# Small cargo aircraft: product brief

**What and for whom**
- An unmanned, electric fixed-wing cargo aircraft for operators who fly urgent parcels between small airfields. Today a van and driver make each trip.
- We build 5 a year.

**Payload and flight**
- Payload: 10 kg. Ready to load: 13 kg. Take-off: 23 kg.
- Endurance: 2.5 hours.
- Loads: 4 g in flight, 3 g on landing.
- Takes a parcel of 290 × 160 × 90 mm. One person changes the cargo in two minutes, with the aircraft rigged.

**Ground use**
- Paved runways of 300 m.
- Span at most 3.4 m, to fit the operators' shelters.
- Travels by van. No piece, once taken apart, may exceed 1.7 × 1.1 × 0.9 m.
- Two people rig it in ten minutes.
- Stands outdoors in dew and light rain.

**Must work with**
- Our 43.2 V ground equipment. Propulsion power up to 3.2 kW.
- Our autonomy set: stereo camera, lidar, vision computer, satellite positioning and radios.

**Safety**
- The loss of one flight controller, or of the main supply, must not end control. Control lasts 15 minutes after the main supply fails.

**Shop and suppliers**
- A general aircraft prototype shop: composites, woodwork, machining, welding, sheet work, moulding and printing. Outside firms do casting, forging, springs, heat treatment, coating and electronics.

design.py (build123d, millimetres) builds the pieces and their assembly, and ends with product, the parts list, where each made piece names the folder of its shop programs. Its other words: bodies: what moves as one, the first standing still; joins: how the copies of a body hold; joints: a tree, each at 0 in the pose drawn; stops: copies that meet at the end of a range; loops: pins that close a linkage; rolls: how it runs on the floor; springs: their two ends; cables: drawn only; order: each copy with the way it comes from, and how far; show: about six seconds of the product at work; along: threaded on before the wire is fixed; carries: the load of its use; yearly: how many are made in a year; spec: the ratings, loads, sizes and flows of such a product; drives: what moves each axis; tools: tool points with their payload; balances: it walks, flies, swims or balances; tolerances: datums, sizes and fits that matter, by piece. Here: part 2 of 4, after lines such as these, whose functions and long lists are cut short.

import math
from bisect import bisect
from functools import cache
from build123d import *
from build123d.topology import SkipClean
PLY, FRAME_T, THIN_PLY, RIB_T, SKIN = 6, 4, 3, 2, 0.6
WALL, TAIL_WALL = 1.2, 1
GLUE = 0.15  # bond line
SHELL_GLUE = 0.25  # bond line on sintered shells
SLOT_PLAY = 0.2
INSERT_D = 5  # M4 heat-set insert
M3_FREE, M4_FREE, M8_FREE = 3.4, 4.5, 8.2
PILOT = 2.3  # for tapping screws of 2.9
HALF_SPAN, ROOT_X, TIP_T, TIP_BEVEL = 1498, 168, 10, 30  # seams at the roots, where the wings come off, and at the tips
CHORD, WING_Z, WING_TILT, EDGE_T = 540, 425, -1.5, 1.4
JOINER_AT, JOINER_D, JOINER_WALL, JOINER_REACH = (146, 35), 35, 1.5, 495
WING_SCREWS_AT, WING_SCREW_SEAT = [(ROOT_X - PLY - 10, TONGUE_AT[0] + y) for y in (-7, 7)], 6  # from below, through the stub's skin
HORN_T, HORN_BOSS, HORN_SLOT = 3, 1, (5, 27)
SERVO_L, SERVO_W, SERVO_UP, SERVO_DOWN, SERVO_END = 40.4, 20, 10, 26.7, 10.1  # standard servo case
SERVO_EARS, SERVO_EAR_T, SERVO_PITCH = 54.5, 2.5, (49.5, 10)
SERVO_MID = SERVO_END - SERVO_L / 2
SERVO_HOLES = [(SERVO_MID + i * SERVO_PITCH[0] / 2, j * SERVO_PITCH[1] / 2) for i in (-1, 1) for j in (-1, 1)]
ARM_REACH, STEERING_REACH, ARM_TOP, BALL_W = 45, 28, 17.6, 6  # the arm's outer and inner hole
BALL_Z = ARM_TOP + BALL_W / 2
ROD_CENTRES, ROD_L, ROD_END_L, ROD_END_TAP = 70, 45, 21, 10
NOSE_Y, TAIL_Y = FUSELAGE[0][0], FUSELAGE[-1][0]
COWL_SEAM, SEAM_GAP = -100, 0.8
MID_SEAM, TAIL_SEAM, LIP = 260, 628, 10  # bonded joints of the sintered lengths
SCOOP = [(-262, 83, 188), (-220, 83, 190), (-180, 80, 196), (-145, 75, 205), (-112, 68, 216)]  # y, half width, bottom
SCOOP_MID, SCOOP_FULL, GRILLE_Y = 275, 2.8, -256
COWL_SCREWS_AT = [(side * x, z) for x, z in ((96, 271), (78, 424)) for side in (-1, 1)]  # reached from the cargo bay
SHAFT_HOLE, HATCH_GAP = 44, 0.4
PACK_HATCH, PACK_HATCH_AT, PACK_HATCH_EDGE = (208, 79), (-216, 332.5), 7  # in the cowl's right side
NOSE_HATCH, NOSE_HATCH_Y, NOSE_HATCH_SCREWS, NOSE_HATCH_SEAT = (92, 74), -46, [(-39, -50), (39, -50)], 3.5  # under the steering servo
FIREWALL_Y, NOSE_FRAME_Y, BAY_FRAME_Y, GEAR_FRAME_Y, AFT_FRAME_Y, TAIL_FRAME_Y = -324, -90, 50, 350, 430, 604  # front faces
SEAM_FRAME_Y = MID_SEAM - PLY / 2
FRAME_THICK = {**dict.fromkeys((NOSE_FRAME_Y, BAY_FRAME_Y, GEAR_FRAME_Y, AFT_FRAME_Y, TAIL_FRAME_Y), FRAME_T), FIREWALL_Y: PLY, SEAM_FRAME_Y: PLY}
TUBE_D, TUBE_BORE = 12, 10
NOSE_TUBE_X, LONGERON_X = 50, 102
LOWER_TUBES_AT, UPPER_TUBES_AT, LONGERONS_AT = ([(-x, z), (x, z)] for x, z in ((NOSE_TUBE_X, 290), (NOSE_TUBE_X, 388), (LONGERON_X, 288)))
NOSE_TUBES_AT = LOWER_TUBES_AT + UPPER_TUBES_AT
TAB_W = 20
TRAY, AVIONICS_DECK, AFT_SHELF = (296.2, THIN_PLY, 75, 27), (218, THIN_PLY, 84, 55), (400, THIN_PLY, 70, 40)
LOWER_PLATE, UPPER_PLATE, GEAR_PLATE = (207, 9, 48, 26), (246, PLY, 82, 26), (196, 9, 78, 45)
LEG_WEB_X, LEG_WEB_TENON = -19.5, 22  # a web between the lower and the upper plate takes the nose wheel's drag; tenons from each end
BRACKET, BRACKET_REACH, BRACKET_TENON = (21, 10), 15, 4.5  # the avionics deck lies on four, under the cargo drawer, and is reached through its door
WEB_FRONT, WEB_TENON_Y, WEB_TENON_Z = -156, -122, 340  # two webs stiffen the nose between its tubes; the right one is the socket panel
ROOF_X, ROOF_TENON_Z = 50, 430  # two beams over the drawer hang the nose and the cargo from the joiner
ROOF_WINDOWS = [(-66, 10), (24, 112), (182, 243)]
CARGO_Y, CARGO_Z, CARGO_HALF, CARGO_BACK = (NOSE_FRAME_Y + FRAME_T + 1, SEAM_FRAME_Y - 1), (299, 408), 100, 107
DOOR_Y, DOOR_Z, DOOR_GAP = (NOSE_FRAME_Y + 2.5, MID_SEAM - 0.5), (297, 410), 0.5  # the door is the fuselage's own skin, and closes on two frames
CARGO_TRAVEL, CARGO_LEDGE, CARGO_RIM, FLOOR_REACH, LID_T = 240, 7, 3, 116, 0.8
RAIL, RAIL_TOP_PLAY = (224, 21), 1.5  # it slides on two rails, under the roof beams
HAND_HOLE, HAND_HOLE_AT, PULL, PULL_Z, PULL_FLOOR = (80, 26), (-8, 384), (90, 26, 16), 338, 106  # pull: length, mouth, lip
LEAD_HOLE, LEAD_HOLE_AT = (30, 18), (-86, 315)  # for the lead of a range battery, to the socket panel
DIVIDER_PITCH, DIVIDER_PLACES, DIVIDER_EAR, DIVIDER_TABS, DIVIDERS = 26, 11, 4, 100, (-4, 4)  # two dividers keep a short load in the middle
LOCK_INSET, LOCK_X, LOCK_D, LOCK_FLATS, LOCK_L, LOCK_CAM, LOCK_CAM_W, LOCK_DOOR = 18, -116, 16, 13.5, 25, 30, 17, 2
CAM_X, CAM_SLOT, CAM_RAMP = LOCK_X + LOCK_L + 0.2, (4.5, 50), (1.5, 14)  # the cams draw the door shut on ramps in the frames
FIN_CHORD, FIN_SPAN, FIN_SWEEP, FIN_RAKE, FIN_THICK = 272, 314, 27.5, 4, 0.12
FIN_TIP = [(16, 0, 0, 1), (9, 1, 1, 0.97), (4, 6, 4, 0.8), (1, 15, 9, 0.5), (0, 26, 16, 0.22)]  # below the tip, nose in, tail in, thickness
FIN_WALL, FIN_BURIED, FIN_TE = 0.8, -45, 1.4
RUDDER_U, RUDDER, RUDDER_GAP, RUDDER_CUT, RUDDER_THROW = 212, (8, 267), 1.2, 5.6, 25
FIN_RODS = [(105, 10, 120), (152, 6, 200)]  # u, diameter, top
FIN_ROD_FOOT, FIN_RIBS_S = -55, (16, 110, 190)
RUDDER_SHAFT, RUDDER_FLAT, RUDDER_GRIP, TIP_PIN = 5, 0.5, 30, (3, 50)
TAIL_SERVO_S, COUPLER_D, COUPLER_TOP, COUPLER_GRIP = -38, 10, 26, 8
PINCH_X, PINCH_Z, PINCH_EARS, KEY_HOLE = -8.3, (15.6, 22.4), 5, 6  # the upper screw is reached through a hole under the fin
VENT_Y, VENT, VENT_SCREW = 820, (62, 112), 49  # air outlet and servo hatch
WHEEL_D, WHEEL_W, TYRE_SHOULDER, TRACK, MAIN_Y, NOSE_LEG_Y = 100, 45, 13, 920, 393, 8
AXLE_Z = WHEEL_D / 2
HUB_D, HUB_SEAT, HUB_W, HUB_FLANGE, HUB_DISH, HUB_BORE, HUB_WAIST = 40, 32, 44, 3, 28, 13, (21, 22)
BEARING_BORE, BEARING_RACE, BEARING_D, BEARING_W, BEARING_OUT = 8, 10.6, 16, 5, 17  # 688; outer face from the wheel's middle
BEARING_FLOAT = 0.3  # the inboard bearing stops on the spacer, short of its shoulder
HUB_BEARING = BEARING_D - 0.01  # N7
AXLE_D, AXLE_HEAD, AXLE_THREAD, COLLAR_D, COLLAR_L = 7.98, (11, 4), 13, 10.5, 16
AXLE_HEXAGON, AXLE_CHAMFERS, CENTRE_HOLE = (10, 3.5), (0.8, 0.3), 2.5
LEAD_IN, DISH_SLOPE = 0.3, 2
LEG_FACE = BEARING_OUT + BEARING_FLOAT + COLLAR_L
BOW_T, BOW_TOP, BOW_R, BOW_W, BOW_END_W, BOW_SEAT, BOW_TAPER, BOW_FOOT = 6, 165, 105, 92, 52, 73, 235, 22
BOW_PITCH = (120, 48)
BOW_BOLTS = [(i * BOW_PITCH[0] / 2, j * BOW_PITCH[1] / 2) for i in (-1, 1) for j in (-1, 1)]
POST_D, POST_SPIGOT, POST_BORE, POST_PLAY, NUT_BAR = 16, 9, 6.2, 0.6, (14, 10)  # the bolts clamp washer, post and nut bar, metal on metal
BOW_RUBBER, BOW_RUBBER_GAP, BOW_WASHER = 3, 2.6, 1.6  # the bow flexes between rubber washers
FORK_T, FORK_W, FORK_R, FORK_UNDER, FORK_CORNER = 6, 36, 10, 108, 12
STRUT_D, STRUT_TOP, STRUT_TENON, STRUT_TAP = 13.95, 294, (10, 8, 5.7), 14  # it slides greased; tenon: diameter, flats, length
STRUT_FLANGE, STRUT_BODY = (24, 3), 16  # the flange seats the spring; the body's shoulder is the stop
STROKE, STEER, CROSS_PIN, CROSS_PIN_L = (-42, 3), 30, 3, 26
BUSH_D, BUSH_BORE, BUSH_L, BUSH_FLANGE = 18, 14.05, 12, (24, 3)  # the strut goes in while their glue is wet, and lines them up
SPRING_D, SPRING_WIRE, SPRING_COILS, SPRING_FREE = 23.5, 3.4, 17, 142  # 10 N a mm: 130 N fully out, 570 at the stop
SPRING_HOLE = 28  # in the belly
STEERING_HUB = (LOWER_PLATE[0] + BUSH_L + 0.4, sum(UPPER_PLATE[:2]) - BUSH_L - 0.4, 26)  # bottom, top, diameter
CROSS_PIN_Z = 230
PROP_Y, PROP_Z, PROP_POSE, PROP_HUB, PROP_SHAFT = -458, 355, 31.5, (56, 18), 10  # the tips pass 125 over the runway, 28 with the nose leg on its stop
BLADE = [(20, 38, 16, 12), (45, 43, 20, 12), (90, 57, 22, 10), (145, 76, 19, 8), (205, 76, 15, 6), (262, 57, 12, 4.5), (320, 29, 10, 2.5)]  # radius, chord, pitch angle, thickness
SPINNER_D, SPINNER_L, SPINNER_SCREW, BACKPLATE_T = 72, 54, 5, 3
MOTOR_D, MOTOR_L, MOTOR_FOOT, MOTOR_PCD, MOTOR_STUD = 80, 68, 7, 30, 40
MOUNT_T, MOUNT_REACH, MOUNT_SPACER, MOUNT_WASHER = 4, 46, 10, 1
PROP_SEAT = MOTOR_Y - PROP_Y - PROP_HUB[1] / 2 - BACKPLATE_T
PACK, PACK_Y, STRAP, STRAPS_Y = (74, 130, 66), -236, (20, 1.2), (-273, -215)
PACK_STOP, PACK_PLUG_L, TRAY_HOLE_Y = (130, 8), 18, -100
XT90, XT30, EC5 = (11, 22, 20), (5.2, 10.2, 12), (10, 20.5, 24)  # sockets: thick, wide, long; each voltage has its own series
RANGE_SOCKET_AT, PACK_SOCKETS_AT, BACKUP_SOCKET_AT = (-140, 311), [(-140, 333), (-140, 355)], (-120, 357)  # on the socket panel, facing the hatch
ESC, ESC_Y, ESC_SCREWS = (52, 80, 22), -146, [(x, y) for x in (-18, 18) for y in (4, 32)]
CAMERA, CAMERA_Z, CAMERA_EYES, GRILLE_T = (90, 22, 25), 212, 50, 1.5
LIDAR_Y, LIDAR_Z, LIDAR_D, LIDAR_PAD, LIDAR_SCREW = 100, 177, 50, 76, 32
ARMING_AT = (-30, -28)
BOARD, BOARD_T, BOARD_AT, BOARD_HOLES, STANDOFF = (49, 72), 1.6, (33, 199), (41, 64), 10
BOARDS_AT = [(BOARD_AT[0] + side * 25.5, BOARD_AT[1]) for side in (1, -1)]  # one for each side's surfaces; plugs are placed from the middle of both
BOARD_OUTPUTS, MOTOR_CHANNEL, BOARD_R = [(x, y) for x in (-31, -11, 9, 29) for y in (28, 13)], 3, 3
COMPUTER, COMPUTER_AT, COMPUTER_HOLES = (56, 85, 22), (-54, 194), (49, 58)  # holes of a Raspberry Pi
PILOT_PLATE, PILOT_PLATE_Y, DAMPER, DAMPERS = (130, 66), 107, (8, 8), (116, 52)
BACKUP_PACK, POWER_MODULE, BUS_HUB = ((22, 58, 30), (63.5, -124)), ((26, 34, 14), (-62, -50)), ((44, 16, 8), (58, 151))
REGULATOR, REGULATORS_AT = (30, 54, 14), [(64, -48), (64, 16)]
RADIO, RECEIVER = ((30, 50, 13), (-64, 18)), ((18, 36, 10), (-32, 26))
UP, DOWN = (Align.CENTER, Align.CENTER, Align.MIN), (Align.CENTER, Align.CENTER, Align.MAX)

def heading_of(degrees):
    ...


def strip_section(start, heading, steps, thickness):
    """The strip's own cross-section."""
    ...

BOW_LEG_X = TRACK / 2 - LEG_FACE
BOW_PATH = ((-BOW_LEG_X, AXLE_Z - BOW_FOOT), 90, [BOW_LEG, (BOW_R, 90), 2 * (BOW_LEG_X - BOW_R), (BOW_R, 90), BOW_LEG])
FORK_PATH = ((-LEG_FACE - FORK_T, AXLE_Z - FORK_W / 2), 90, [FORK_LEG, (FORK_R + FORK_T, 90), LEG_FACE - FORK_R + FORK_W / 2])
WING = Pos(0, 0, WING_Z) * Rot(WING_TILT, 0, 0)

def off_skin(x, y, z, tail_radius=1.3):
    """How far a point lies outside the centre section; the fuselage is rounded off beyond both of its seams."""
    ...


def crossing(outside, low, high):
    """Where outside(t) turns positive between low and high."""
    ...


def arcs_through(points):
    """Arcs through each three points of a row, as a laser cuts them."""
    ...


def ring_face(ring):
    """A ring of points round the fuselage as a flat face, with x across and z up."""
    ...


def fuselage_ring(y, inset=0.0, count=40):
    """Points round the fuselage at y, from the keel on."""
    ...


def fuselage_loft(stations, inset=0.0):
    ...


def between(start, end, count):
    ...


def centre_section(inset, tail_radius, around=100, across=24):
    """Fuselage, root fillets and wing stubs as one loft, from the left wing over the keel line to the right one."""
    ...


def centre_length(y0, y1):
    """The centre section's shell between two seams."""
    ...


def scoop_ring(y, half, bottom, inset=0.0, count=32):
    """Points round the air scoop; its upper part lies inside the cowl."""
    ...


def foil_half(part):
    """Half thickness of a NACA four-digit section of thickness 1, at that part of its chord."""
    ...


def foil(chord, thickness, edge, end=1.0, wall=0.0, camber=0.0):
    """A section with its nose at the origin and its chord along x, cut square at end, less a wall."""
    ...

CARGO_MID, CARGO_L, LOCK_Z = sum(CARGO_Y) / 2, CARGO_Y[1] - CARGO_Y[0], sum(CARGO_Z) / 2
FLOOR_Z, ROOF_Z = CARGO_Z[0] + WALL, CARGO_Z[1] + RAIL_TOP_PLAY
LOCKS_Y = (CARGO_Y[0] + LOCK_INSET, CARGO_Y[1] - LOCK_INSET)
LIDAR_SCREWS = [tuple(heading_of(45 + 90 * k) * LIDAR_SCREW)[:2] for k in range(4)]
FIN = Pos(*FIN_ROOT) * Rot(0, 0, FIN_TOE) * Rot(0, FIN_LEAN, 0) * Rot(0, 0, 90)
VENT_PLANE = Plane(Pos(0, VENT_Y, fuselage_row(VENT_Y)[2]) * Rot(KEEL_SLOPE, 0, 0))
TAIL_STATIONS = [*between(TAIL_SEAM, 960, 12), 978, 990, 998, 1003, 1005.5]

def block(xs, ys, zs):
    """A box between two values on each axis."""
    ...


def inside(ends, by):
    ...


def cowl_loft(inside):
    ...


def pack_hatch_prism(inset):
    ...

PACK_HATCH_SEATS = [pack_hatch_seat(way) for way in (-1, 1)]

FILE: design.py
def make_battery_hatch():
    with BuildPart() as hatch:
        add(pack_hatch_prism(HATCH_GAP))
        add(cowl_loft(False), mode=Mode.INTERSECT)
        add(cowl_loft(True), mode=Mode.SUBTRACT)
        with Locations(*PACK_HATCH_SEATS), Locations((0, 0, -2)):
            Cylinder(5, 2.3, align=UP)
            Cylinder(M4_FREE / 2, 3, align=UP, mode=Mode.SUBTRACT)
    return hatch.part


def nose_hatch_sketch(inset):
    with BuildSketch() as outline:
        with Locations((0, NOSE_HATCH_Y)):
            RectangleRounded(NOSE_HATCH[0] - 2 * inset, NOSE_HATCH[1] - 2 * inset, 8 - inset)
    return outline.sketch


def make_nose_hatch():
    stations = between(NOSE_FRAME_Y, 0, 5)
    with BuildPart() as room:
        add(fuselage_loft(stations, WALL))
        with Locations(*[(x, y, LOWER_PLATE[0]) for x, y in NOSE_HATCH_SCREWS]):  # posts up to the lower plate
            Cylinder(4.6, 30, align=DOWN, mode=Mode.SUBTRACT)
    with BuildPart() as hatch:
        with BuildSketch():
            add(nose_hatch_sketch(HATCH_GAP))
            with Locations(ARMING_AT):
                RectangleRounded(XT90[0] + 4, XT90[1] + 4, 3, mode=Mode.SUBTRACT)
        extrude(amount=UPPER_PLATE[0])
        add(fuselage_loft(stations), mode=Mode.INTERSECT)
        add(room.part, mode=Mode.SUBTRACT)
        with Locations(*[(x, y, LOWER_PLATE[0] - NOSE_HATCH_SEAT) for x, y in NOSE_HATCH_SCREWS]):
            Cylinder(3.2, 30, align=DOWN, mode=Mode.SUBTRACT)
            Cylinder(1.6, 10, mode=Mode.SUBTRACT)
    return hatch.part


def make_grille():
    mouth_y, half, bottom = SCOOP[0]
    with BuildPart() as grille:
        with BuildSketch():
            add(ring_face(scoop_ring(mouth_y, half, bottom + 0.25, WALL + 0.1)))
            add(ring_face(fuselage_ring(mouth_y, -1)), mode=Mode.SUBTRACT)
            with Locations((0, bottom)):
                Rectangle(2 * half, 2 * (SCOOP_MID - bottom - 30), mode=Mode.INTERSECT)
            with Locations((0, CAMERA_Z)), GridLocations(CAMERA_EYES, 0, 2, 1):
                Circle(7, mode=Mode.SUBTRACT)
            for x, z, high in ((49, 219, 30), (56, 223, 30), (63, 228, 26), (70, 234, 16)):  # air slots
                with Locations((-x, z), (x, z)):
                    SlotOverall(high, 4.5, rotation=90, mode=Mode.SUBTRACT)
        extrude(amount=GRILLE_T)
    return grille.part


def make_front_body():
    with BuildPart() as body:
        add(centre_length(COWL_SEAM, MID_SEAM))
        add(block((-ROOT_X, 0), (DOOR_Y[0] - DOOR_GAP, MID_SEAM + 1), inside(DOOR_Z, -DOOR_GAP)), mode=Mode.SUBTRACT)  # the drawer's doorway
        with BuildSketch():  # openings in the belly
            with Locations((0, NOSE_LEG_Y)):
                Circle(SPRING_HOLE / 2)
            with Locations((STEERING_REACH, NOSE_LEG_Y)):  # for the key of the steering arm's screw
                Circle(4)
            add(nose_hatch_sketch(0))
        extrude(amount=UPPER_PLATE[0], mode=Mode.SUBTRACT)
        with Locations((0, LIDAR_Y, LIDAR_Z)):  # seat for the lidar
            Cylinder(LIDAR_PAD / 2, 8, align=UP)
            with Locations((0, 0, 2)):
                Cylinder(LIDAR_PAD / 2 - WALL, 10, align=UP, mode=Mode.SUBTRACT)
            Cylinder(LIDAR_D / 2 - 1.5, 6, mode=Mode.SUBTRACT)
            with Locations(*LIDAR_SCREWS):
                Cylinder(3.5, 8, align=UP)
                Cylinder(PILOT / 2, 20, mode=Mode.SUBTRACT)
    return body.part


def make_rear_body():
    with BuildPart() as lip:
        add(fuselage_loft([TAIL_SEAM - 5, TAIL_SEAM], WALL / 2))
        add(fuselage_loft([TAIL_SEAM, TAIL_SEAM + LIP], TAIL_WALL + SHELL_GLUE))
        add(fuselage_loft([TAIL_SEAM - 6, TAIL_SEAM + LIP + 1], 2 * WALL + SHELL_GLUE), mode=Mode.SUBTRACT)
    with BuildPart() as body:
        add(centre_length(MID_SEAM, TAIL_SEAM))
        add(lip.part)
        with Locations(*[(x, MAIN_Y + y, GEAR_PLATE[0]) for x, y in BOW_BOLTS]):  # for the gear's posts
            Cylinder(POST_D / 2 + 0.5, 30, align=DOWN, mode=Mode.SUBTRACT)
        with Locations(*[WING * Pos(side * x, y, WING_SCREW_SEAT) for x, y in WING_SCREWS_AT for side in (-1, 1)]):  # for the wing screws
            Cylinder(4.5, 20, align=DOWN, mode=Mode.SUBTRACT)
    return body.part


@cache
def tail_shell():
    return fuselage_loft([*TAIL_STATIONS, TAIL_Y]) - fuselage_loft([TAIL_SEAM - 2, *TAIL_STATIONS[1:-2]], TAIL_WALL)


def vent_prism(inset):
    with BuildPart() as prism:
        with BuildSketch(VENT_PLANE.offset(-5)):
            RectangleRounded(VENT[0] - 2 * inset, VENT[1] - 2 * inset, 10 - inset)
        extrude(amount=35)
    return prism.part


def make_tail_cone():
    ears = TAIL_SERVO_S + SERVO_EAR_T
    screws = [(RUDDER_U + u, n, ears) for u, n in SERVO_HOLES]
    with BuildPart() as shelf:  # carries the left fin's rods and its servo
        with Locations((FIN_RODS[0][0] - 14, 0, ears)):
            Box(RUDDER_U + 36 - FIN_RODS[0][0], 160, 2, align=(Align.MIN, Align.CENTER, Align.MIN))
        for u, d, _ in FIN_RODS:
            with Locations((u, 0, FIN_ROD_FOOT - 2)):
                Cylinder(d / 2 + 2, 70, align=UP)
        with Locations(*screws):
            Cylinder(3.5, 8, align=UP)
            Cylinder(PILOT / 2, 20, mode=Mode.SUBTRACT)
        with Locations((RUDDER_U + SERVO_MID, 0, ears)):
            Box(SERVO_L + 0.6, SERVO_W + 0.6, 20, mode=Mode.SUBTRACT)
    with BuildPart() as shelves:
        add(FIN * shelf.part)
        split(bisect_by=Plane.YZ, keep=Keep.TOP)
        mirror(about=Plane.YZ)
        add(fuselage_loft(TAIL_STATIONS[:-4], TAIL_WALL / 2), mode=Mode.INTERSECT)
    with BuildPart() as bores:
        for u, d, _ in FIN_RODS:
            with Locations(FIN * Pos(u, 0, FIN_ROD_FOOT)):
                Cylinder(d / 2 + GLUE, 80, align=UP)
        with Locations(FIN * Pos(RUDDER_U, 0, TAIL_SERVO_S + COUPLER_TOP)):
            Cylinder(RUDDER_SHAFT / 2 + 0.5, 30, align=UP)
        with Locations(FIN * Location((RUDDER_U + PINCH_X, 0, TAIL_SERVO_S + PINCH_Z[1]), (90, 0, 0))):
            Cylinder(KEY_HOLE / 2, 40, align=UP)
        mirror(about=Plane.YZ)
    with BuildPart() as cone:
        add(tail_shell())
        add(vent_prism(0), mode=Mode.SUBTRACT)
        with Locations(VENT_PLANE), PolarLocations(0, 2):  # tabs for the hatch
            with Locations((0, VENT_SCREW - 5, 3)):
                Box(12, VENT[1] / 2 - VENT_SCREW + 13, 6, align=(Align.CENTER, Align.MIN, Align.MIN))
            with Locations((0, VENT[1] / 2 + 1, 0.7)):
                Box(12, 7, 3, align=(Align.CENTER, Align.MIN, Align.MIN))
            with Locations((0, VENT_SCREW, 6)):
                Cylinder(PILOT / 2, 8, mode=Mode.SUBTRACT)
        add(shelves.part)
        add(bores.part, mode=Mode.SUBTRACT)
    return cone.part


def make_tail_hatch():
    with BuildPart() as hatch:
        add(tail_shell())
        add(vent_prism(HATCH_GAP), mode=Mode.INTERSECT)
        with Locations(VENT_PLANE), GridLocations(0, 2 * VENT_SCREW, 1, 2), Locations((0, 0, -0.8)):
            Cylinder(4.5, 3.8, align=UP)
            Cylinder(1.6, 10, mode=Mode.SUBTRACT)
        with BuildSketch(VENT_PLANE.offset(-3)):  # the cooling air leaves here
            with GridLocations(9, 0, 5, 1):
                SlotOverall(64, 5, rotation=90)
        extrude(amount=20, mode=Mode.SUBTRACT)
    return hatch.part


# ================================================================ frames, with x across and z up, and decks, with x across and y aft
def frame(front, outline, decks, tubes, windows, holes=()):
    """windows: x, bottom, top, width; holes: places, diameter."""
    with BuildPart() as plate:
        with BuildSketch():
            add(outline)
            for z, thickness, _, pitch in decks:
                with Locations((-pitch, z - SLOT_PLAY / 2), (pitch, z - SLOT_PLAY / 2)):
                    Rectangle(TAB_W + SLOT_PLAY, max(thickness + SLOT_PLAY, 0.75 * FRAME_THICK[front]), align=(Align.CENTER, Align.MIN), mode=Mode.SUBTRACT)
            for places, d in ((tubes, TUBE_D + 2 * GLUE), *holes):
                if places:
                    with Locations(*places):
                        Circle(d / 2, mode=Mode.SUBTRACT)
            for x, bottom, top, width in windows:
                with Locations(*{(-x, bottom), (x, bottom)}):
                    RectangleRounded(width, top - bottom, min(16, (top - bottom) / 4, width / 4), align=(Align.CENTER, Align.MIN), mode=Mode.SUBTRACT)
        extrude(amount=FRAME_THICK[front])
    return plate.part


def frame_outline(y, play=SHELL_GLUE):
    """The room inside the fuselage at the smaller of the frame's two faces."""
    return ring_face(fuselage_ring(y + FRAME_THICK[y] * (y > MID_SEAM), WALL + play, 48))


MOUNT_BOLTS = [tuple(heading_of(90 * k) * MOUNT_REACH)[:2] for k in range(4)]
BRACKET_SLOTS = (AVIONICS_DECK[0] - BRACKET[1], BRACKET_TENON, *AVIONICS_DECK[2:])
BRACKETS_AT = [(side * AVIONICS_DECK[3], y) for y in (BAY_FRAME_Y + FRAME_T + BRACKET_REACH, SEAM_FRAME_Y - BRACKET_REACH) for side in (-1, 1)]
CABLE_WINDOW = (0, 258, 276, 150)
GEAR_WINDOWS = [(0, 220, 392, 176), (0, 411, 466, 134), (104, 302, 388, 18), (101, 240, 274, 14), (87, 402, 440, 26)]


def upright_slots(x, z, front):
    """For the tenons of two plates that stand along the fuselage."""
    with BuildSketch() as slots:
        with Locations((-x, z), (x, z)):
            Rectangle(max(THIN_PLY + SLOT_PLAY, 0.75 * FRAME_THICK[front]), TAB_W + SLOT_PLAY)
    return slots.sketch


def cam_slot():
    (width, length), (rise, run) = CAM_SLOT, CAM_RAMP
    half = [(CAM_X, length / 2 - run), (CAM_X - rise, length / 2), (CAM_X + width, length / 2)]
    with BuildSketch() as slot:
        with Locations((0, LOCK_Z)):
            Polygon(*[(x, -z) for x, z in half], *half[::-1], align=None)
    return slot.sketch


def make_firewall():
    bolts = [(x, PROP_Z + z) for x, z in MOUNT_BOLTS]
    notch = (89, PACK_HATCH_AT[1] - 11, PACK_HATCH_AT[1] + 11, 26)  # lets the hatch's tab and cooling air pass
    return frame(FIREWALL_Y, frame_outline(FIREWALL_Y, 0.5), [TRAY], NOSE_TUBES_AT, [(0, 260, 289, 70), notch], [(bolts, M4_FREE), ([(0, PROP_Z)], 56)])


def make_nose_frame():
    with BuildSketch() as outline:
        add(frame_outline(NOSE_FRAME_Y))
        for cut in (cam_slot(), upright_slots(NOSE_TUBE_X, WEB_TENON_Z, NOSE_FRAME_Y), upright_slots(ROOF_X, ROOF_TENON_Z, NOSE_FRAME_Y)):
            add(cut, mode=Mode.SUBTRACT)
    windows = [CABLE_WINDOW, (0, 223, 240, 130), (0, 306, 384, 72), (82, 305, 324, 42), (0, 398, 444, 60)]
    return frame(NOSE_FRAME_Y, outline.sketch, [TRAY, LOWER_PLATE, UPPER_PLATE], NOSE_TUBES_AT + LONGERONS_AT, windows, [(COWL_SCREWS_AT, M4_FREE)])


def make_bay_frame():
    """It bears the middle of the drawer's floor, and runs up the left side behind it."""
    with BuildSketch() as outline:
        add(frame_outline(BAY_FRAME_Y))
        with Locations((CARGO_BACK + 1, FLOOR_Z), (1 - CARGO_HALF, CARGO_Z[0] - DOOR_GAP), (ROOT_X, ROOF_Z)):
            Rectangle(2 * ROOT_X, CHORD, align=(Align.MAX, Align.MIN), mode=Mode.SUBTRACT)
    decks = [LOWER_PLATE, UPPER_PLATE, BRACKET_SLOTS]
    return frame(BAY_FRAME_Y, outline.sketch, decks, LOWER_TUBES_AT + LONGERONS_AT, [CABLE_WINDOW, (60, 223, 240, 58)], [([(0, CROSS_PIN_Z), *COWL_SCREWS_AT[:2]], 14)])


def make_seam_frame():
    """It backs the seam out to the root ribs."""
    reach, fillet_centre, mid = ROOT_X - 18, (ROOT_X, WING_Z - 26), WING_Z + 35

    def off(x, z):
        return max(off_skin(x, y, z) for y in (SEAM_FRAME_Y, SEAM_FRAME_Y + PLY)) + WALL + SHELL_GLUE

    def round_fillet(angle):
        way = heading_of(angle)
        t = crossing(lambda t: -off(fillet_centre[0] + way.X * t, fillet_centre[1] + way.Y * t), 0, 62)
        return fillet_centre[0] + way.X * t, fillet_centre[1] + way.Y * t

    top = [(x, crossing(lambda z: off(x, z), mid, mid + 80)) for x in between(0, reach, 7)]
    side = [round_fillet(angle) for angle in between(115, 205, 7)]
    side += [(crossing(lambda x: off(x, z), 0, ROOT_X), z) for z in (345, 315, 285, 260, 238, 220, 205, 195)]
    side += [(x, crossing(lambda z: -off(x, z), 0, LOCK_Z)) for x in (78, 62, 46, 30, 15, 0)]
    with BuildSketch() as outline:
        with BuildLine():
            add(arcs_through(top) + arcs_through(side))
            Line(top[-1], side[0])
            Line(side[-1], top[0])
        make_face()
        mirror(about=Plane.YZ)
        for cut in (cam_slot(), upright_slots(ROOF_X, ROOF_TENON_Z, SEAM_FRAME_Y)):
            add(cut, mode=Mode.SUBTRACT)
    windows = [(0, 222, 276, 196), (0, 187, 214, 74), (0, 301, 410, 156), (0, 420, 484, 78), (100, 424, 476, 78)]
    return frame(SEAM_FRAME_Y, outline.sketch, [BRACKET_SLOTS], LONGERONS_AT, windows)


def make_cargo_rail():
    with BuildPart() as rail:
        with BuildSketch() as outline:
            with Locations((0, CARGO_Z[0])):
                Rectangle(*RAIL, align=(Align.CENTER, Align.MAX))
            chamfer(outline.vertices().group_by(Axis.Y)[-1], 2)
            with Locations(*LOWER_TUBES_AT, *LONGERONS_AT):
                Circle(TUBE_D / 2 + GLUE, mode=Mode.SUBTRACT)
        extrude(amount=PLY)
    return rail.part


def make_roof_beam():
    """Along the fuselage, with x aft; its top never falls toward the rear, so that the front body slides over it."""
    front, rear = NOSE_FRAME_Y + FRAME_T, SEAM_FRAME_Y

    def under_skin(y):
        return min(crossing(lambda z: off_skin(ROOF_X + THIN_PLY / 2, at_y, z) + WALL + SHELL_GLUE, ROOF_Z, 2 * ROOF_Z) for at_y in (y, rear + PLY))

    top = [(y, under_skin(y)) for y in (front, -50, -15, 5, 25, 55, 85, 115, 146)]
    with BuildPart() as beam:
        with BuildSketch():
            with BuildLine():
                add(arcs_through(top))
                Polyline(top[-1], (rear, under_skin(rear)), (rear, ROOF_Z), (front, ROOF_Z), top[0])
            make_face()
            with Locations((NOSE_FRAME_Y, ROOF_TENON_Z)):
                Rectangle(rear + PLY - NOSE_FRAME_Y, TAB_W, align=(Align.MIN, Align.CENTER))
            with Locations(tuple((WING * Pos(0, *JOINER_AT)).position)[1:]):
                Circle(JOINER_D / 2 + GLUE, mode=Mode.SUBTRACT)
            for start, end in ROOF_WINDOWS:
                with Locations((start, ROOF_Z + 14)):
                    RectangleRounded(end - start, round(under_skin(start)) - ROOF_Z - 26, 8, align=Align.MIN, mode=Mode.SUBTRACT)
        extrude(amount=THIN_PLY)
    return beam.part


def make_tray_web():
    """Along the fuselage, with x aft."""
    floor, top = sum(TRAY[:2]), UPPER_TUBES_AT[0][1] - TUBE_D / 2
    with BuildPart() as web:
        with BuildSketch():
            with Locations((WEB_FRONT, floor)):
                Rectangle(NOSE_FRAME_Y - WEB_FRONT, top - floor, align=Align.MIN)
            with Locations((WEB_TENON_Y, floor)):
                Rectangle(TAB_W, 2 * TRAY[1])
            with Locations((NOSE_FRAME_Y, WEB_TENON_Z)):
                Rectangle(2 * FRAME_T, TAB_W)
            for places, size in (([RANGE_SOCKET_AT], EC5), (PACK_SOCKETS_AT, XT90), ([BACKUP_SOCKET_AT], XT30)):
                with Locations(*places):
                    Rectangle(size[1] + SLOT_PLAY, size[0] + SLOT_PLAY, mode=Mode.SUBTRACT)
        extrude(amount=THIN_PLY)
    return web.part


def make_gear_frame():
    return frame(GEAR_FRAME_Y, frame_outline(GEAR_FRAME_Y), [GEAR_PLATE, AFT_SHELF], LONGERONS_AT, GEAR_WINDOWS)


def make_aft_frame():
    return frame(AFT_FRAME_Y, frame_outline(AFT_FRAME_Y), [GEAR_PLATE, AFT_SHELF], LONGERONS_AT, GEAR_WINDOWS)


def make_tail_frame():
    with BuildSketch() as ring:
        add(frame_outline(TAIL_FRAME_Y))
        add(frame_outline(TAIL_FRAME_Y, 13), mode=Mode.SUBTRACT)
    return frame(TAIL_FRAME_Y, ring.sketch, [], [], [])


def deck(sizes, front, rear, holes=(), windows=(), tabs=(FRAME_T, FRAME_T)):
    """A plate between the frames whose front faces are at front and rear. holes: places, diameter; windows: x, y, width, length, radius."""
    _, thickness, half, pitch = sizes
    front += FRAME_THICK[front]
    with BuildPart() as plate:
        with BuildSketch():
            with Locations((0, front)):
                Rectangle(2 * half, rear - front, align=(Align.CENTER, Align.MIN))
            with Locations((-pitch, front - tabs[0]), (pitch, front - tabs[0])):
                Rectangle(TAB_W, rear - front + sum(tabs), align=(Align.CENTER, Align.MIN))
            for places, d in holes:
                with Locations(*places):
                    Circle(d / 2, mode=Mode.SUBTRACT)
            for x, y, width, length, radius in windows:
                with Locations((x, y)):
                    if radius:
                        RectangleRounded(width, length, radius, mode=Mode.SUBTRACT)
                    else:
                        Rectangle(width, length, mode=Mode.SUBTRACT)
        extrude(amount=thickness)
    return plate.part


def pattern(centre, pitch):
    """Four places on a rectangle."""
    return [(centre[0] + i * pitch[0] / 2, centre[1] + j * pitch[1] / 2) for i in (-1, 1) for j in (-1, 1)]


STEERING_SERVO_Y = NOSE_LEG_Y - ROD_CENTRES
LEG_BOX_Y = (NOSE_FRAME_Y + FRAME_T, BAY_FRAME_Y)
LEG_WEB_TENONS_Y = inside(LEG_BOX_Y, LEG_WEB_TENON)
BOARD_SPOTS = [hole for spot in BOARDS_AT for hole in pattern(spot, BOARD_HOLES)]


def make_battery_tray():
    screws = [(x, ESC_Y + y) for x, y in ESC_SCREWS]
    slots = [(x, WEB_TENON_Y, THIN_PLY + SLOT_PLAY, TAB_W + SLOT_PLAY, 0) for x, _ in LOWER_TUBES_AT]
    return deck(TRAY, FIREWALL_Y, NOSE_FRAME_Y, [(screws, M3_FREE)], [(0, PACK_Y, 44, 90, 12), (0, TRAY_HOLE_Y, 28, 12, 4), *slots], (PLY, FRAME_T))


def make_battery_stop():
    with BuildPart() as stop:
        Box(*PACK_STOP, PLY, align=UP)
    return stop.part


def make_leg_web():
    """Along the fuselage, with x aft; it fits either way round."""
    (front, rear), bottom, top = LEG_BOX_Y, sum(LOWER_PLATE[:2]), UPPER_PLATE[0]
    with BuildPart() as web:
        with BuildSketch():
            with Locations((front, bottom)):
                Rectangle(rear - front, top - bottom, align=Align.MIN)
            with Locations(*[(y, (bottom + top) / 2) for y in LEG_WEB_TENONS_Y]):
                Rectangle(TAB_W, top - bottom + 2 * UPPER_PLATE[1])
        extrude(amount=PLY)
    return web.part


def leg_web_slots(sizes):
    return [(LEG_WEB_X, y, max(PLY + SLOT_PLAY, 0.75 * sizes[1]), TAB_W + SLOT_PLAY, 0) for y in LEG_WEB_TENONS_Y]


def make_lower_plate():
    holes = [([(0, NOSE_LEG_Y)], BUSH_D + 2 * GLUE), ([(STEERING_REACH, STEERING_SERVO_Y), (STEERING_REACH, NOSE_LEG_Y)], 14), (NOSE_HATCH_SCREWS, PILOT)]
    windows = [(*ARMING_AT, XT90[0] + SLOT_PLAY, XT90[1] + SLOT_PLAY, 0), (0, STEERING_SERVO_Y - SERVO_MID, SERVO_W + 3, SERVO_EARS + 2, 2)]
    return deck(LOWER_PLATE, NOSE_FRAME_Y, BAY_FRAME_Y, holes, windows + leg_web_slots(LOWER_PLATE))


def make_upper_plate():
    holes = [([(0, NOSE_LEG_Y)], BUSH_D + 2 * GLUE), ([(y, STEERING_SERVO_Y - x) for x, y in SERVO_HOLES], PILOT)]
    windows = [(0, STEERING_SERVO_Y - SERVO_MID, SERVO_W + 0.5, SERVO_L + 0.5, 0), (STEERING_REACH - 2, NOSE_LEG_Y, 18, 42, 6), (*ARMING_AT, 16, 32, 6)]
    windows += [(*spot, size[0] - 10, size[1] - 10, 4) for size, spot in (POWER_MODULE, RADIO, *((REGULATOR, spot) for spot in REGULATORS_AT))]
    return deck(UPPER_PLATE, NOSE_FRAME_Y, BAY_FRAME_Y, holes, windows + leg_web_slots(UPPER_PLATE))


def make_avionics_deck():
    front, rear = BAY_FRAME_Y + FRAME_T, SEAM_FRAME_Y - PLY
    with BuildPart() as plate:
        with BuildSketch():
            with Locations((0, (front + rear) / 2)):
                RectangleRounded(2 * AVIONICS_DECK[2], rear - front - 1, 8)
            with Locations(*pattern((0, PILOT_PLATE_Y), DAMPERS), *pattern(COMPUTER_AT, COMPUTER_HOLES), *BOARD_SPOTS):
                Circle(M3_FREE / 2, mode=Mode.SUBTRACT)
            with Locations(*BRACKETS_AT):
                Circle(M4_FREE / 2 + 0.25, mode=Mode.SUBTRACT)
            with Locations((0, PILOT_PLATE_Y)):
                RectangleRounded(90, 60, 12, mode=Mode.SUBTRACT)
            with Locations(BOARD_AT):
                RectangleRounded(70, 48, 10, mode=Mode.SUBTRACT)
            with Locations(COMPUTER_AT):
                RectangleRounded(32, 60, 10, mode=Mode.SUBTRACT)
            with Locations((-4, 151)):  # for the lidar's plug
                Circle(7, mode=Mode.SUBTRACT)
        extrude(amount=AVIONICS_DECK[1])
    return plate.part


def make_deck_bracket():
    """Its tenon points to -y, into the frame."""
    with BuildPart() as bracket:
        with Locations((0, -BRACKET_REACH)):
            Box(TAB_W, *BRACKET, align=(Align.CENTER, Align.MIN, Align.MIN))
            Box(TAB_W - SLOT_PLAY, FRAME_T, BRACKET_TENON - SLOT_PLAY, align=(Align.CENTER, Align.MAX, Align.MIN))
        Cylinder(INSERT_D / 2, BRACKET[1], align=UP, mode=Mode.SUBTRACT)
    return bracket.part


def make_aft_shelf():
    return deck(AFT_SHELF, GEAR_FRAME_Y, AFT_FRAME_Y)


def make_gear_plate():
    return deck(GEAR_PLATE, GEAR_FRAME_Y, AFT_FRAME_Y, [([(x, MAIN_Y + y) for x, y in BOW_BOLTS], POST_SPIGOT + SLOT_PLAY)], [(0, MAIN_Y, 56, 36, 12)])


def make_autopilot_plate():
    with BuildPart() as plate:
        with BuildSketch():
            RectangleRounded(*PILOT_PLATE, 7)
            with Locations(*pattern((0, 0), DAMPERS)):
                Circle(M3_FREE / 2, mode=Mode.SUBTRACT)
        extrude(amount=THIN_PLY)
    return plate.part


def make_servo_board():
    with BuildPart() as board:
        with BuildSketch():
            RectangleRounded(*BOARD, BOARD_R)
            with Locations(*pattern((0, 0), BOARD_HOLES)):
                Circle(1.6, mode=Mode.SUBTRACT)
        extrude(amount=BOARD_T)
    return board.part


# ================================================================ cargo drawer, whose door is the fuselage's side
DIVIDER_SPOTS = [CARGO_MID + DIVIDER_PITCH * (k - DIVIDER_PLACES // 2) for k in range(DIVIDER_PLACES)]
FLOOR_TOP, LID_Z, LID_HALF = FLOOR_Z + THIN_PLY, CARGO_Z[1] - LID_T, CARGO_BACK - WALL
PULL_Y = inside(CARGO_Y, (CARGO_L - PULL[0]) / 2)
LOCKS = [Plane((LOCK_X, y, LOCK_Z), x_dir=(0, way, 0), z_dir=(-1, 0, 0)).location for y, way in zip(LOCKS_Y, (-1, 1))]

def cargo_walls():
    """Walls, ledges and bosses; they run on through the door, and are trimmed to it."""
    rim_z = CARGO_Z[1] - CARGO_RIM
    with BuildPart() as walls:
        add(block((-ROOT_X, CARGO_BACK), CARGO_Y, CARGO_Z))
        add(block((-ROOT_X, LID_HALF), inside(CARGO_Y, WALL), (FLOOR_Z, rim_z)), mode=Mode.SUBTRACT)
        add(block((-CARGO_HALF, CARGO_BACK), inside(CARGO_Y, CARGO_LEDGE), (CARGO_Z[0], FLOOR_Z)), mode=Mode.SUBTRACT)
        add(block((0, CARGO_BACK), inside(CARGO_Y, WALL), (FLOOR_Z, FLOOR_TOP + GLUE)), mode=Mode.SUBTRACT)  # the floor slides in here
        add(block((-CARGO_HALF, CARGO_HALF), inside(CARGO_Y, CARGO_LEDGE), (rim_z, CARGO_Z[1])), mode=Mode.SUBTRACT)
        add(block((-LID_HALF, LID_HALF), inside(CARGO_Y, WALL), (LID_Z, CARGO_Z[1])), mode=Mode.SUBTRACT)
        with Locations(*[(0, y, CARGO_Z[1]) for y in DIVIDER_SPOTS]):
            Box(2 * (CARGO_HALF + DIVIDER_EAR), RIB_T + 2 * SLOT_PLAY, CARGO_RIM, align=DOWN, mode=Mode.SUBTRACT)
        for y, align in zip(CARGO_Y, (Align.MIN, Align.MAX)):  # grips over the hand holes
            with Locations((HAND_HOLE_AT[0], y, HAND_HOLE_AT[1] + HAND_HOLE[1] / 4)):
                Box(HAND_HOLE[0], CARGO_LEDGE - 2, rim_z - HAND_HOLE_AT[1] - HAND_HOLE[1] / 4, align=(Align.CENTER, align, Align.MIN))
        with BuildSketch(*[Plane.XZ.offset(-y) for y in CARGO_Y]):
            with Locations(HAND_HOLE_AT):
                SlotOverall(*HAND_HOLE)
            with Locations((CAM_X + 1, LOCK_Z)):
                Rectangle(3, CAM_SLOT[1] + 2)
        extrude(amount=CARGO_LEDGE, both=True, mode=Mode.SUBTRACT)
        with BuildSketch(Plane.XZ.offset(-CARGO_Y[0])), Locations(LEAD_HOLE_AT):
            RectangleRounded(*LEAD_HOLE, 5)
        extrude(amount=WALL, both=True, mode=Mode.SUBTRACT)
    with BuildPart() as bosses:
        add(block((-ROOT_X, WALL - PULL_FLOOR), inside(PULL_Y, -WALL), (PULL_Z - WALL, PULL_Z + PULL[1] + PULL[2] + WALL)))
        add(block((-ROOT_X, -PULL_FLOOR), PULL_Y, (PULL_Z, PULL_Z + PULL[1] + PULL[2])), mode=Mode.SUBTRACT)
        with Locations(*LOCKS), Locations((0, 0, -LOCK_DOOR)):
            Cylinder(14, 40, align=UP)
    return walls.part, bosses.part


def make_cargo_box():
    with BuildPart() as room:
        add(block((-ROOT_X, CARGO_BACK + 1), inside(DOOR_Y, -1), inside(DOOR_Z, -1)))
        add(centre_section(WALL, 3.4), mode=Mode.INTERSECT)
        for part in cargo_walls():
            add(part, mode=Mode.SUBTRACT)
    with BuildPart() as box:
        add(block((-ROOT_X, CARGO_BACK), DOOR_Y, DOOR_Z))
        add(centre_section(0, 1.3), mode=Mode.INTERSECT)
        add(room.part, mode=Mode.SUBTRACT)
        with BuildSketch(Plane.YZ.offset(-PULL_FLOOR - 1)), Locations((CARGO_MID, PULL_Z + PULL[1] / 2 + 1)):
            RectangleRounded(PULL[0] - 2, PULL[1], 8)
        extrude(amount=-40, mode=Mode.SUBTRACT)
        with Locations(*LOCKS):
            Cylinder(12.5, 40, align=UP, mode=Mode.SUBTRACT)
        with BuildSketch(*LOCKS):
            Circle(LOCK_D / 2 + 0.15)
            Rectangle(2 * LOCK_D, LOCK_FLATS + 0.3, mode=Mode.INTERSECT)
        extrude(amount=-LOCK_DOOR - 1, mode=Mode.SUBTRACT)
    return box.part


def make_cargo_floor():
    with BuildPart() as floor:
        with BuildSketch():
            with Locations((CARGO_BACK, CARGO_MID)):
                Rectangle(CARGO_BACK + FLOOR_REACH, CARGO_L - 2 * (WALL + GLUE), align=(Align.MAX, Align.CENTER))
            with Locations(*[(0, y) for y in DIVIDER_SPOTS]), GridLocations(DIVIDER_TABS, 0, 2, 1):
                Rectangle(TAB_W + 2 * SLOT_PLAY, RIB_T + 2 * SLOT_PLAY, mode=Mode.SUBTRACT)
        extrude(amount=THIN_PLY)
    return floor.part


def make_cargo_divider():
    with BuildPart() as divider:
        with BuildSketch():
            Rectangle(2 * (CARGO_HALF + DIVIDER_EAR - SLOT_PLAY), LID_Z - FLOOR_TOP - SLOT_PLAY, align=(Align.CENTER, Align.MIN))
            with GridLocations(DIVIDER_TABS, 0, 2, 1):
                Rectangle(TAB_W, THIN_PLY - 0.5, align=(Align.CENTER, Align.MAX))
            with Locations((0, (LID_Z - FLOOR_TOP) / 2)), GridLocations(64, 0, 3, 1):
                Circle(22, mode=Mode.SUBTRACT)
        extrude(amount=RIB_T)
    return divider.part


def make_cargo_lid():
    with BuildPart() as lid:
        with BuildSketch():
            with Locations((0, CARGO_MID)):
                RectangleRounded(2 * (LID_HALF - HATCH_GAP), CARGO_L - 2 * (WALL + HATCH_GAP), 2)
            with Locations((20 - CARGO_HALF, CARGO_MID)):
                Circle(10, mode=Mode.SUBTRACT)  # finger hole
        extrude(amount=LID_T)
    return lid.part


# ================================================================ tail, with x along the chord and z along the span
def fin_edges(s):
    """Leading edge and chord."""
    lead = s * math.tan(math.radians(FIN_SWEEP))
    return lead, FIN_CHORD - s * math.tan(math.radians(FIN_RAKE)) - lead


def fin_section(s, nose_in=0, tail_in=0, thinner=1, wall=0):
    lead, chord = fin_edges(s)
    end = (RUDDER_U - 11 - lead) / chord if wall else 1
    return Pos(lead + nose_in, 0, s) * foil(chord - nose_in - tail_in, FIN_THICK * chord * thinner, FIN_TE, end, wall)


def rudder_radius(s):
    lead, chord = fin_edges(s)
    return FIN_THICK * chord * foil_half((RUDDER_U - lead) / chord) + FIN_TE / 2


def fin(side):
    low, high = RUDDER[0] - RUDDER_GAP, RUDDER[1] + RUDDER_GAP
    with BuildPart() as room:
        add(Solid.make_loft([fin_section(s, wall=FIN_WALL) for s in (FIN_BURIED - 1, high + 12)], ruled=True))
        with Locations(*[(0, 0, s) for s in FIN_RIBS_S]):
            Box(3 * FIN_CHORD, 60, 1.5, mode=Mode.SUBTRACT)
        for u, d, top in (*FIN_RODS, (RUDDER_U - 32, 6, FIN_RIBS_S[-1] + 5)):  # the last lets the powder out
            with Locations((u, 0, top)):
                Cylinder(d / 2 + GLUE, top - FIN_BURIED, align=DOWN)
    with BuildPart() as part:
        add(Solid.make_loft([fin_section(s) for s in (FIN_BURIED, FIN_SPAN - FIN_TIP[0][0])], ruled=True))
        add(Solid.make_loft([fin_section(FIN_SPAN - below, *rest) for below, *rest in FIN_TIP]))
        add(room.part, mode=Mode.SUBTRACT)
        with Locations((RUDDER_U - RUDDER_CUT, 0, low)):
            Box(FIN_CHORD, 60, high - low, align=(Align.MIN, Align.CENTER, Align.MIN), mode=Mode.SUBTRACT)
        with Locations((RUDDER_U, 0, low)):
            Cone(rudder_radius(low) + 0.8, rudder_radius(high) + 1.2, high - low, align=UP, mode=Mode.SUBTRACT)
            Cylinder(RUDDER_SHAFT / 2 + 0.15, 60, align=DOWN, mode=Mode.SUBTRACT)
        with Locations((RUDDER_U, 0, high)):
            Cylinder(TIP_PIN[0] / 2 + GLUE, 60, align=UP, mode=Mode.SUBTRACT)
        add(FIN.inverse() * fuselage_loft(between(TAIL_SEAM - 60, 960, 14), -GLUE), mode=Mode.SUBTRACT)
        add(part.solids().sort_by(SortBy.VOLUME)[-1], mode=Mode.REPLACE)
        if side < 0:
            mirror(about=Plane.XZ, mode=Mode.REPLACE)
    return part.part


def make_left_fin():
    return fin(1)


def make_right_fin():
    return fin(-1)


def rudder_section(s, wall=0):
    radius, tail = rudder_radius(s), sum(fin_edges(s)) - RUDDER_U
    end = tail * 0.72 if wall else tail
    half, radius = radius + (FIN_TE / 2 - radius) * end / tail - wall, radius - wall
    nose = Edge.make_three_point_arc((0, radius, s), (-radius, 0, s), (0, -radius, s))
    return Wire([nose, *Wire.make_polygon([(0, -radius, s), (end, -half, s), (end, half, s), (0, radius, s)], close=False).edges()])


def shaft_sketch(play=0.0):
    with BuildSketch() as shaft:
        Circle(RUDDER_SHAFT / 2 + play)
        with Locations((RUDDER_SHAFT / 2 - RUDDER_FLAT + play, 0)):
            Rectangle(2, RUDDER_SHAFT, align=(Align.MIN, Align.CENTER), mode=Mode.SUBTRACT)
    return shaft.sketch


def make_ruddervator():
    low, high = RUDDER
    with BuildPart() as room:
        add(Solid.make_loft([rudder_section(s, FIN_WALL) for s in (low + 1.5, high - 14)], ruled=True))
        with Locations((0, 0, low)):
            Box(20, 30, 2 * (RUDDER_GRIP + 2), mode=Mode.SUBTRACT)
    with BuildPart() as rudder:
        add(Solid.make_loft([rudder_section(s) for s in RUDDER], ruled=True))
        with Locations((0, 0, low), (0, 0, high)):
            Cylinder(3.6, 2 * (RUDDER_GAP - 0.3))  # thrust faces
        add(room.part, mode=Mode.SUBTRACT)
        with BuildSketch(Plane.XY.offset(low + RUDDER_GRIP)):
            add(shaft_sketch(GLUE))
        extrude(amount=-RUDDER_GRIP - 2, mode=Mode.SUBTRACT)
        with Locations((0, 0, high)):
            Cylinder(TIP_PIN[0] / 2 + 0.15, 24, mode=Mode.SUBTRACT)
        with Locations((17, 0, low), (27, 0, low)):  # the powder leaves here
            Cylinder(2.5, 6, mode=Mode.SUBTRACT)
    return rudder.part


# ================================================================ landing gear
FORK_TOP = FORK_UNDER + FORK_T
SPRING_L = LOWER_PLATE[0] - BUSH_FLANGE[1] - FORK_TOP - STRUT_FLANGE[1]
STRUT_L = STRUT_TOP - FORK_TOP
STRUT_SLOT = (CROSS_PIN_Z - FORK_TOP - STROKE[1] - 1, CROSS_PIN_Z - FORK_TOP - STROKE[0] - 0.05, CROSS_PIN + 0.1)  # centres, width
STRUT_SHOULDER = STRUT_FLANGE[1] + SPRING_L - STROKE[1]
POST_FOOT, POST_SEAT = BOW_TOP - BOW_T - BOW_RUBBER_GAP, BOW_TOP + BOW_RUBBER_GAP
POST_L = sum(GEAR_PLATE[:2]) - POST_FOOT
STEERING_ROD_Z = UPPER_PLATE[0] - BALL_Z
MAIN_AXLE_L = BEARING_OUT + LEG_FACE + BOW_T + 11
NOSE_AXLE_L = MAIN_AXLE_L + COLLAR_L + FORK_T - BOW_T
SPACER_L = 2 * (BEARING_OUT - BEARING_W) + BEARING_FLOAT
BOW_CORNER, TENON_PLAY, STRUT_CHAMFER, EDGE_BREAK = 14, 0.1, 1, 0.5


def bow_plan(half):
    """The bow from above, out to x = half."""
    front, rear = ([(half, way * BOW_END_W / 2), (BOW_TAPER, way * BOW_END_W / 2), (BOW_SEAT, way * BOW_W / 2)] for way in (-1, 1))
    left = front[::-1] + rear
    with BuildSketch() as plan:
        Polygon(*left, *[(-x, y) for x, y in left[::-1]], align=None)
        with Locations(*BOW_BOLTS):
            Circle((POST_SPIGOT + POST_PLAY) / 2, mode=Mode.SUBTRACT)
    return plan.sketch


def make_main_bow():
    with BuildPart() as bow:
        with BuildSketch(Plane.XZ):
            add(strip_section(*BOW_PATH, BOW_T))
        extrude(amount=BOW_W, both=True)
        extrude(bow_plan(BOW_LEG_X + 1), amount=BOW_TOP + 1, dir=(0, 0, 1), mode=Mode.INTERSECT)
        fillet(bow.edges().filter_by(Axis.X).group_by(Axis.Z)[0], BOW_CORNER)
        with Locations(Location((0, 0, AXLE_Z), (0, 90, 0))):
            Cylinder(M8_FREE / 2, TRACK, mode=Mode.SUBTRACT)
    return bow.part


def make_gear_post():
    """Its long spigot passes through the bow and its rubber washers, the short one through the gear plate."""
    with BuildPart() as post:
        Cylinder(POST_SPIGOT / 2, POST_L, align=UP)
        chamfer(post.edges().filter_by(GeomType.CIRCLE), LEAD_IN)
        with Locations((0, 0, POST_SEAT - POST_FOOT)):
            Cylinder(POST_D / 2, GEAR_PLATE[0] - POST_SEAT, align=UP)
        Cylinder(POST_BORE / 2, POST_L, align=UP, mode=Mode.SUBTRACT)
    return post.part


def make_nut_bar():
    with BuildPart() as bar:
        with BuildSketch():
            SlotCenterToCenter(BOW_PITCH[1], NUT_BAR[0], rotation=90)
            with GridLocations(0, BOW_PITCH[1], 1, 2):
                Circle(3, mode=Mode.SUBTRACT)  # M6
        extrude(amount=NUT_BAR[1])
    return bar.part


def make_hub():
    bore, seat, half = HUB_BORE / 2, HUB_BEARING / 2, HUB_W / 2
    with BuildPart() as hub:
        with BuildSketch(Plane.XZ) as profile:
            Polygon(
                (bore, 0), (HUB_WAIST[0] / 2, 0), (HUB_WAIST[0] / 2, HUB_WAIST[1] / 2), (HUB_SEAT / 2, HUB_WAIST[1] / 2),
                (HUB_SEAT / 2, half - HUB_FLANGE), (HUB_D / 2, half - HUB_FLANGE), (HUB_D / 2, half - EDGE_BREAK), (HUB_D / 2 - EDGE_BREAK, half),
                (HUB_DISH / 2, half), (HUB_DISH / 2 - DISH_SLOPE, BEARING_OUT), (seat + LEAD_IN, BEARING_OUT), (seat, BEARING_OUT - LEAD_IN),
                (seat, BEARING_OUT - BEARING_W), (bore, BEARING_OUT - BEARING_W), align=None,
            )
            mirror(about=Plane.XZ)
        revolve(axis=Axis.Z)
    return hub.part


def axle(length):
    """Its head bears on z = 0; M8 at the other end."""
    with BuildPart() as part:
        Cylinder(AXLE_D / 2, length, align=DOWN)
        Cylinder(AXLE_HEAD[0] / 2, AXLE_HEAD[1], align=UP)
        chamfer(part.edges().group_by(Axis.Z)[0], AXLE_CHAMFERS[0])
        chamfer(part.edges().group_by(Axis.Z)[-1], AXLE_CHAMFERS[1])
        with Locations((0, 0, -length)):
            Cone(CENTRE_HOLE * math.tan(math.radians(30)), 0, CENTRE_HOLE, align=UP, mode=Mode.SUBTRACT)
        with BuildSketch(Plane.XY.offset(AXLE_HEAD[1])):
            Circle(AXLE_HEAD[0])
            RegularPolygon(AXLE_HEXAGON[0] / 2, 6, major_radius=False, mode=Mode.SUBTRACT)
        extrude(amount=-AXLE_HEXAGON[1], mode=Mode.SUBTRACT)
    return part.part


def make_main_axle():
    return axle(MAIN_AXLE_L)


def make_nose_axle():
    return axle(NOSE_AXLE_L)


def tube(outside, inside, length):
    with BuildPart() as part:
        Cylinder(outside / 2, length, align=UP)
        if inside:
            Cylinder(inside / 2, length, align=UP, mode=Mode.SUBTRACT)
    return part.part


def make_wheel_collar():
    return tube(COLLAR_D, M8_FREE, COLLAR_L)


def make_bearing_spacer():
    return tube(COLLAR_D, M8_FREE, SPACER_L)


def tenon_sketch(play=0.0):
    with BuildSketch() as tenon:
        Circle(STRUT_TENON[0] / 2 + play)
        Rectangle(STRUT_TENON[1] + 2 * play, STRUT_D, mode=Mode.INTERSECT)
    return tenon.sketch


def make_nose_fork():
    with BuildPart() as fork:
        with BuildSketch(Plane.XZ):
            add(strip_section(*FORK_PATH, FORK_T))
        extrude(amount=FORK_W / 2, both=True)
        fillet(fork.edges().filter_by(Axis.X).group_by(Axis.Z)[0] + fork.edges().filter_by(Axis.Z).group_by(Axis.X)[-1], FORK_CORNER)
        with Locations(Location((0, 0, AXLE_Z), (0, 90, 0))):
            Cylinder(M8_FREE / 2, WHEEL_D, mode=Mode.SUBTRACT)
        with BuildSketch(Plane.XY.offset(FORK_UNDER)):
            add(tenon_sketch(TENON_PLAY))
        extrude(amount=FORK_T, mode=Mode.SUBTRACT)
    return fork.part


def make_nose_strut():
    low, high, width = STRUT_SLOT
    with BuildPart() as strut:
        Cylinder(STRUT_D / 2, STRUT_L, align=UP)
        chamfer(strut.edges().group_by(Axis.Z)[-1], STRUT_CHAMFER)
        Cylinder(STRUT_BODY / 2, STRUT_SHOULDER, align=UP)
        Cylinder(STRUT_FLANGE[0] / 2, STRUT_FLANGE[1], align=UP)
        with Locations((0, 0, STRUT_L)):
            Cone(0, CENTRE_HOLE * math.tan(math.radians(30)), CENTRE_HOLE, align=DOWN, mode=Mode.SUBTRACT)
        extrude(tenon_sketch(), amount=-STRUT_TENON[2])
        with Locations((0, 0, -STRUT_TENON[2])):
            Cylinder(2.5, STRUT_TAP, align=UP, mode=Mode.SUBTRACT)  # M5
            Cylinder(2.1, STRUT_TAP + 4, align=UP, mode=Mode.SUBTRACT)
        with BuildSketch(Plane.XZ):  # its upper end keeps the leg in
            with Locations((0, (low + high) / 2)):
                SlotCenterToCenter(high - low, width, rotation=90)
        extrude(amount=STRUT_D, both=True, mode=Mode.SUBTRACT)
    return strut.part


def make_strut_bush():
    with BuildPart() as bush:
        Cylinder(BUSH_D / 2, BUSH_L, align=UP)
        chamfer(bush.edges().group_by(Axis.Z)[-1], EDGE_BREAK)
        Cylinder(BUSH_FLANGE[0] / 2, BUSH_FLANGE[1], align=DOWN)
        Cylinder(BUSH_BORE / 2, 3 * BUSH_L, mode=Mode.SUBTRACT)
    return bush.part


def make_steering_arm():
    bottom, top, d = STEERING_HUB
    face = STEERING_ROD_Z + BALL_W / 2
    with BuildPart() as arm:
        with Locations((0, 0, bottom)):
            Cylinder(d / 2, top - bottom, align=UP)
        with BuildSketch(Plane.XY.offset(face + HORN_BOSS)):
            Polygon((0, -10), (STEERING_REACH, -5), (STEERING_REACH, 5), (0, 10), align=None)
            with Locations((STEERING_REACH, 0)):
                Circle(5)
        extrude(amount=HORN_T + HORN_BOSS)
        with Locations((STEERING_REACH, 0, face)):
            Cylinder(3.5, HORN_BOSS, align=UP)
            Cylinder(1.6, 20, mode=Mode.SUBTRACT)
        with Locations((0, 0, bottom)):
            Cylinder(STRUT_D / 2 + 0.15, top - bottom, align=UP, mode=Mode.SUBTRACT)
        with Locations(Location((0, 0, CROSS_PIN_Z), (90, 0, 0))):
            Cylinder(CROSS_PIN / 2 + GLUE, d, mode=Mode.SUBTRACT)
    return arm.part


def make_nose_spring():
    return tube(SPRING_D, SPRING_D - 2 * SPRING_WIRE, SPRING_L)


# ================================================================ propulsion, with z forward along the shaft
MOTOR_SCREWS = [tuple(heading_of(90 * k) * MOTOR_PCD / 2)[:2] for k in range(4)]
SHAFT_END = PROP_SEAT + MOTOR_STUD
BACKPLATE_D, BACKPLATE_BORE = SPINNER_D - 3.6, PROP_SHAFT + 0.1


def make_motor_mount():
    with BuildPart() as mount:
        with BuildSketch() as cross:
            Circle(25)
            with PolarLocations(0, 2, angular_range=180):
                SlotCenterToCenter(2 * MOUNT_REACH, 13)
            fillet([v for v in cross.vertices() if abs(math.hypot(v.X, v.Y) - 25) < 0.01 and min(abs(v.X), abs(v.Y)) > 1], 8)
            Circle(8, mode=Mode.SUBTRACT)
            with Locations(*MOTOR_SCREWS, *MOUNT_BOLTS):
                Circle(M4_FREE / 2, mode=Mode.SUBTRACT)
        extrude(amount=MOUNT_T)
    return mount.part


def make_backplate():
    return tube(BACKPLATE_D, BACKPLATE_BORE, BACKPLATE_T)


def make_spinner():
    radius, straight, seat = SPINNER_D / 2, 14, MOTOR_STUD

    def dome(inset):
        with BuildSketch(Plane.XZ) as half:
            with Locations((0, straight)):
                Ellipse(radius - inset, SPINNER_L - straight - inset)
                Rectangle(SPINNER_D, SPINNER_L, align=Align.MIN, mode=Mode.INTERSECT)
            Rectangle(radius - inset, straight, align=Align.MIN)
        return half.sketch

    with BuildPart() as spinner:
        revolve(dome(0), Axis.Z)
        revolve(dome(1.6), Axis.Z, mode=Mode.SUBTRACT)
        with Locations((0, 0, seat)):  # boss that seats on the shaft's end
            Cylinder(6, SPINNER_L - seat - 1.2, align=UP)
            Cylinder(M4_FREE / 2, SPINNER_L, mode=Mode.SUBTRACT)
            with Locations((0, 0, SPINNER_SCREW)):
                Cylinder(3.8, SPINNER_L, align=UP, mode=Mode.SUBTRACT)
        with BuildSketch(*[Plane.YZ.rotated((0, 0, 90 * k)).offset(15) for k in range(4)]):  # notches for the blades
            Polygon((22, -1), (22, 8.5), (2, 20.5), (-12, 23), (-22, 21), (-22, -1), align=None)
        extrude(amount=radius, mode=Mode.SUBTRACT)
    return spinner.part


# ================================================================ bought units, by their outsides
def make_propeller():
    sections = []
    for radius, chord, angle, thickness in BLADE:
        plane = Plane((radius, 0, 0), x_dir=(0, math.cos(math.radians(angle)), -math.sin(math.radians(angle))), z_dir=(1, 0, 0))
        sections.append(plane * Pos(-chord / 2, 0) * foil(chord, thickness, 0.6, camber=0.03 * chord * (radius > 50)))
    with BuildPart() as propeller:
        Cylinder(PROP_HUB[0] / 2, PROP_HUB[1])
        with PolarLocations(0, 4):
            add(Solid.make_loft(sections))
        Cylinder(PROP_SHAFT / 2 + 0.02, PROP_HUB[1], mode=Mode.SUBTRACT)
    return propeller.part


def make_motor_stator():
    with BuildPart() as stator:
        with BuildSketch(Plane.XZ):  # foot, windings of 72 x 36 and bearing tube
            Polygon((5.05, 0), (30, 0), (30, MOTOR_FOOT), (12, MOTOR_FOOT), (12, 16), (36, 16), (36, 52), (12, 52), (12, MOTOR_L - 6.2), (5.05, MOTOR_L - 6.2), align=None)
        revolve(axis=Axis.Z)
        with Locations(*MOTOR_SCREWS):
            Cylinder(2, MOTOR_FOOT, align=UP, mode=Mode.SUBTRACT)
    return stator.part


def make_motor_rotor():
    outside = MOTOR_D / 2
    with BuildPart() as rotor:
        with BuildSketch(Plane.XZ):  # bell, shaft and propeller driver
            Polygon(
                (0, 1), (5, 1), (5, MOTOR_L - 6), (36.5, MOTOR_L - 6), (36.5, 9), (outside, 9), (outside, MOTOR_L - 3), (outside - 3, MOTOR_L), (15, MOTOR_L),
                (10, MOTOR_L + 8), (10, PROP_SEAT - 8), (16, PROP_SEAT - 5), (16, PROP_SEAT), (PROP_SHAFT / 2, PROP_SEAT), (PROP_SHAFT / 2, SHAFT_END), (0, SHAFT_END), align=None,
            )
        revolve(axis=Axis.Z)
        with Locations((0, 0, MOTOR_L - 3)), PolarLocations(26, 6):
            Cylinder(7, 8, mode=Mode.SUBTRACT)
        with Locations((0, 0, SHAFT_END)):
            Cylinder(2, 12, align=DOWN, mode=Mode.SUBTRACT)
    return rotor.part
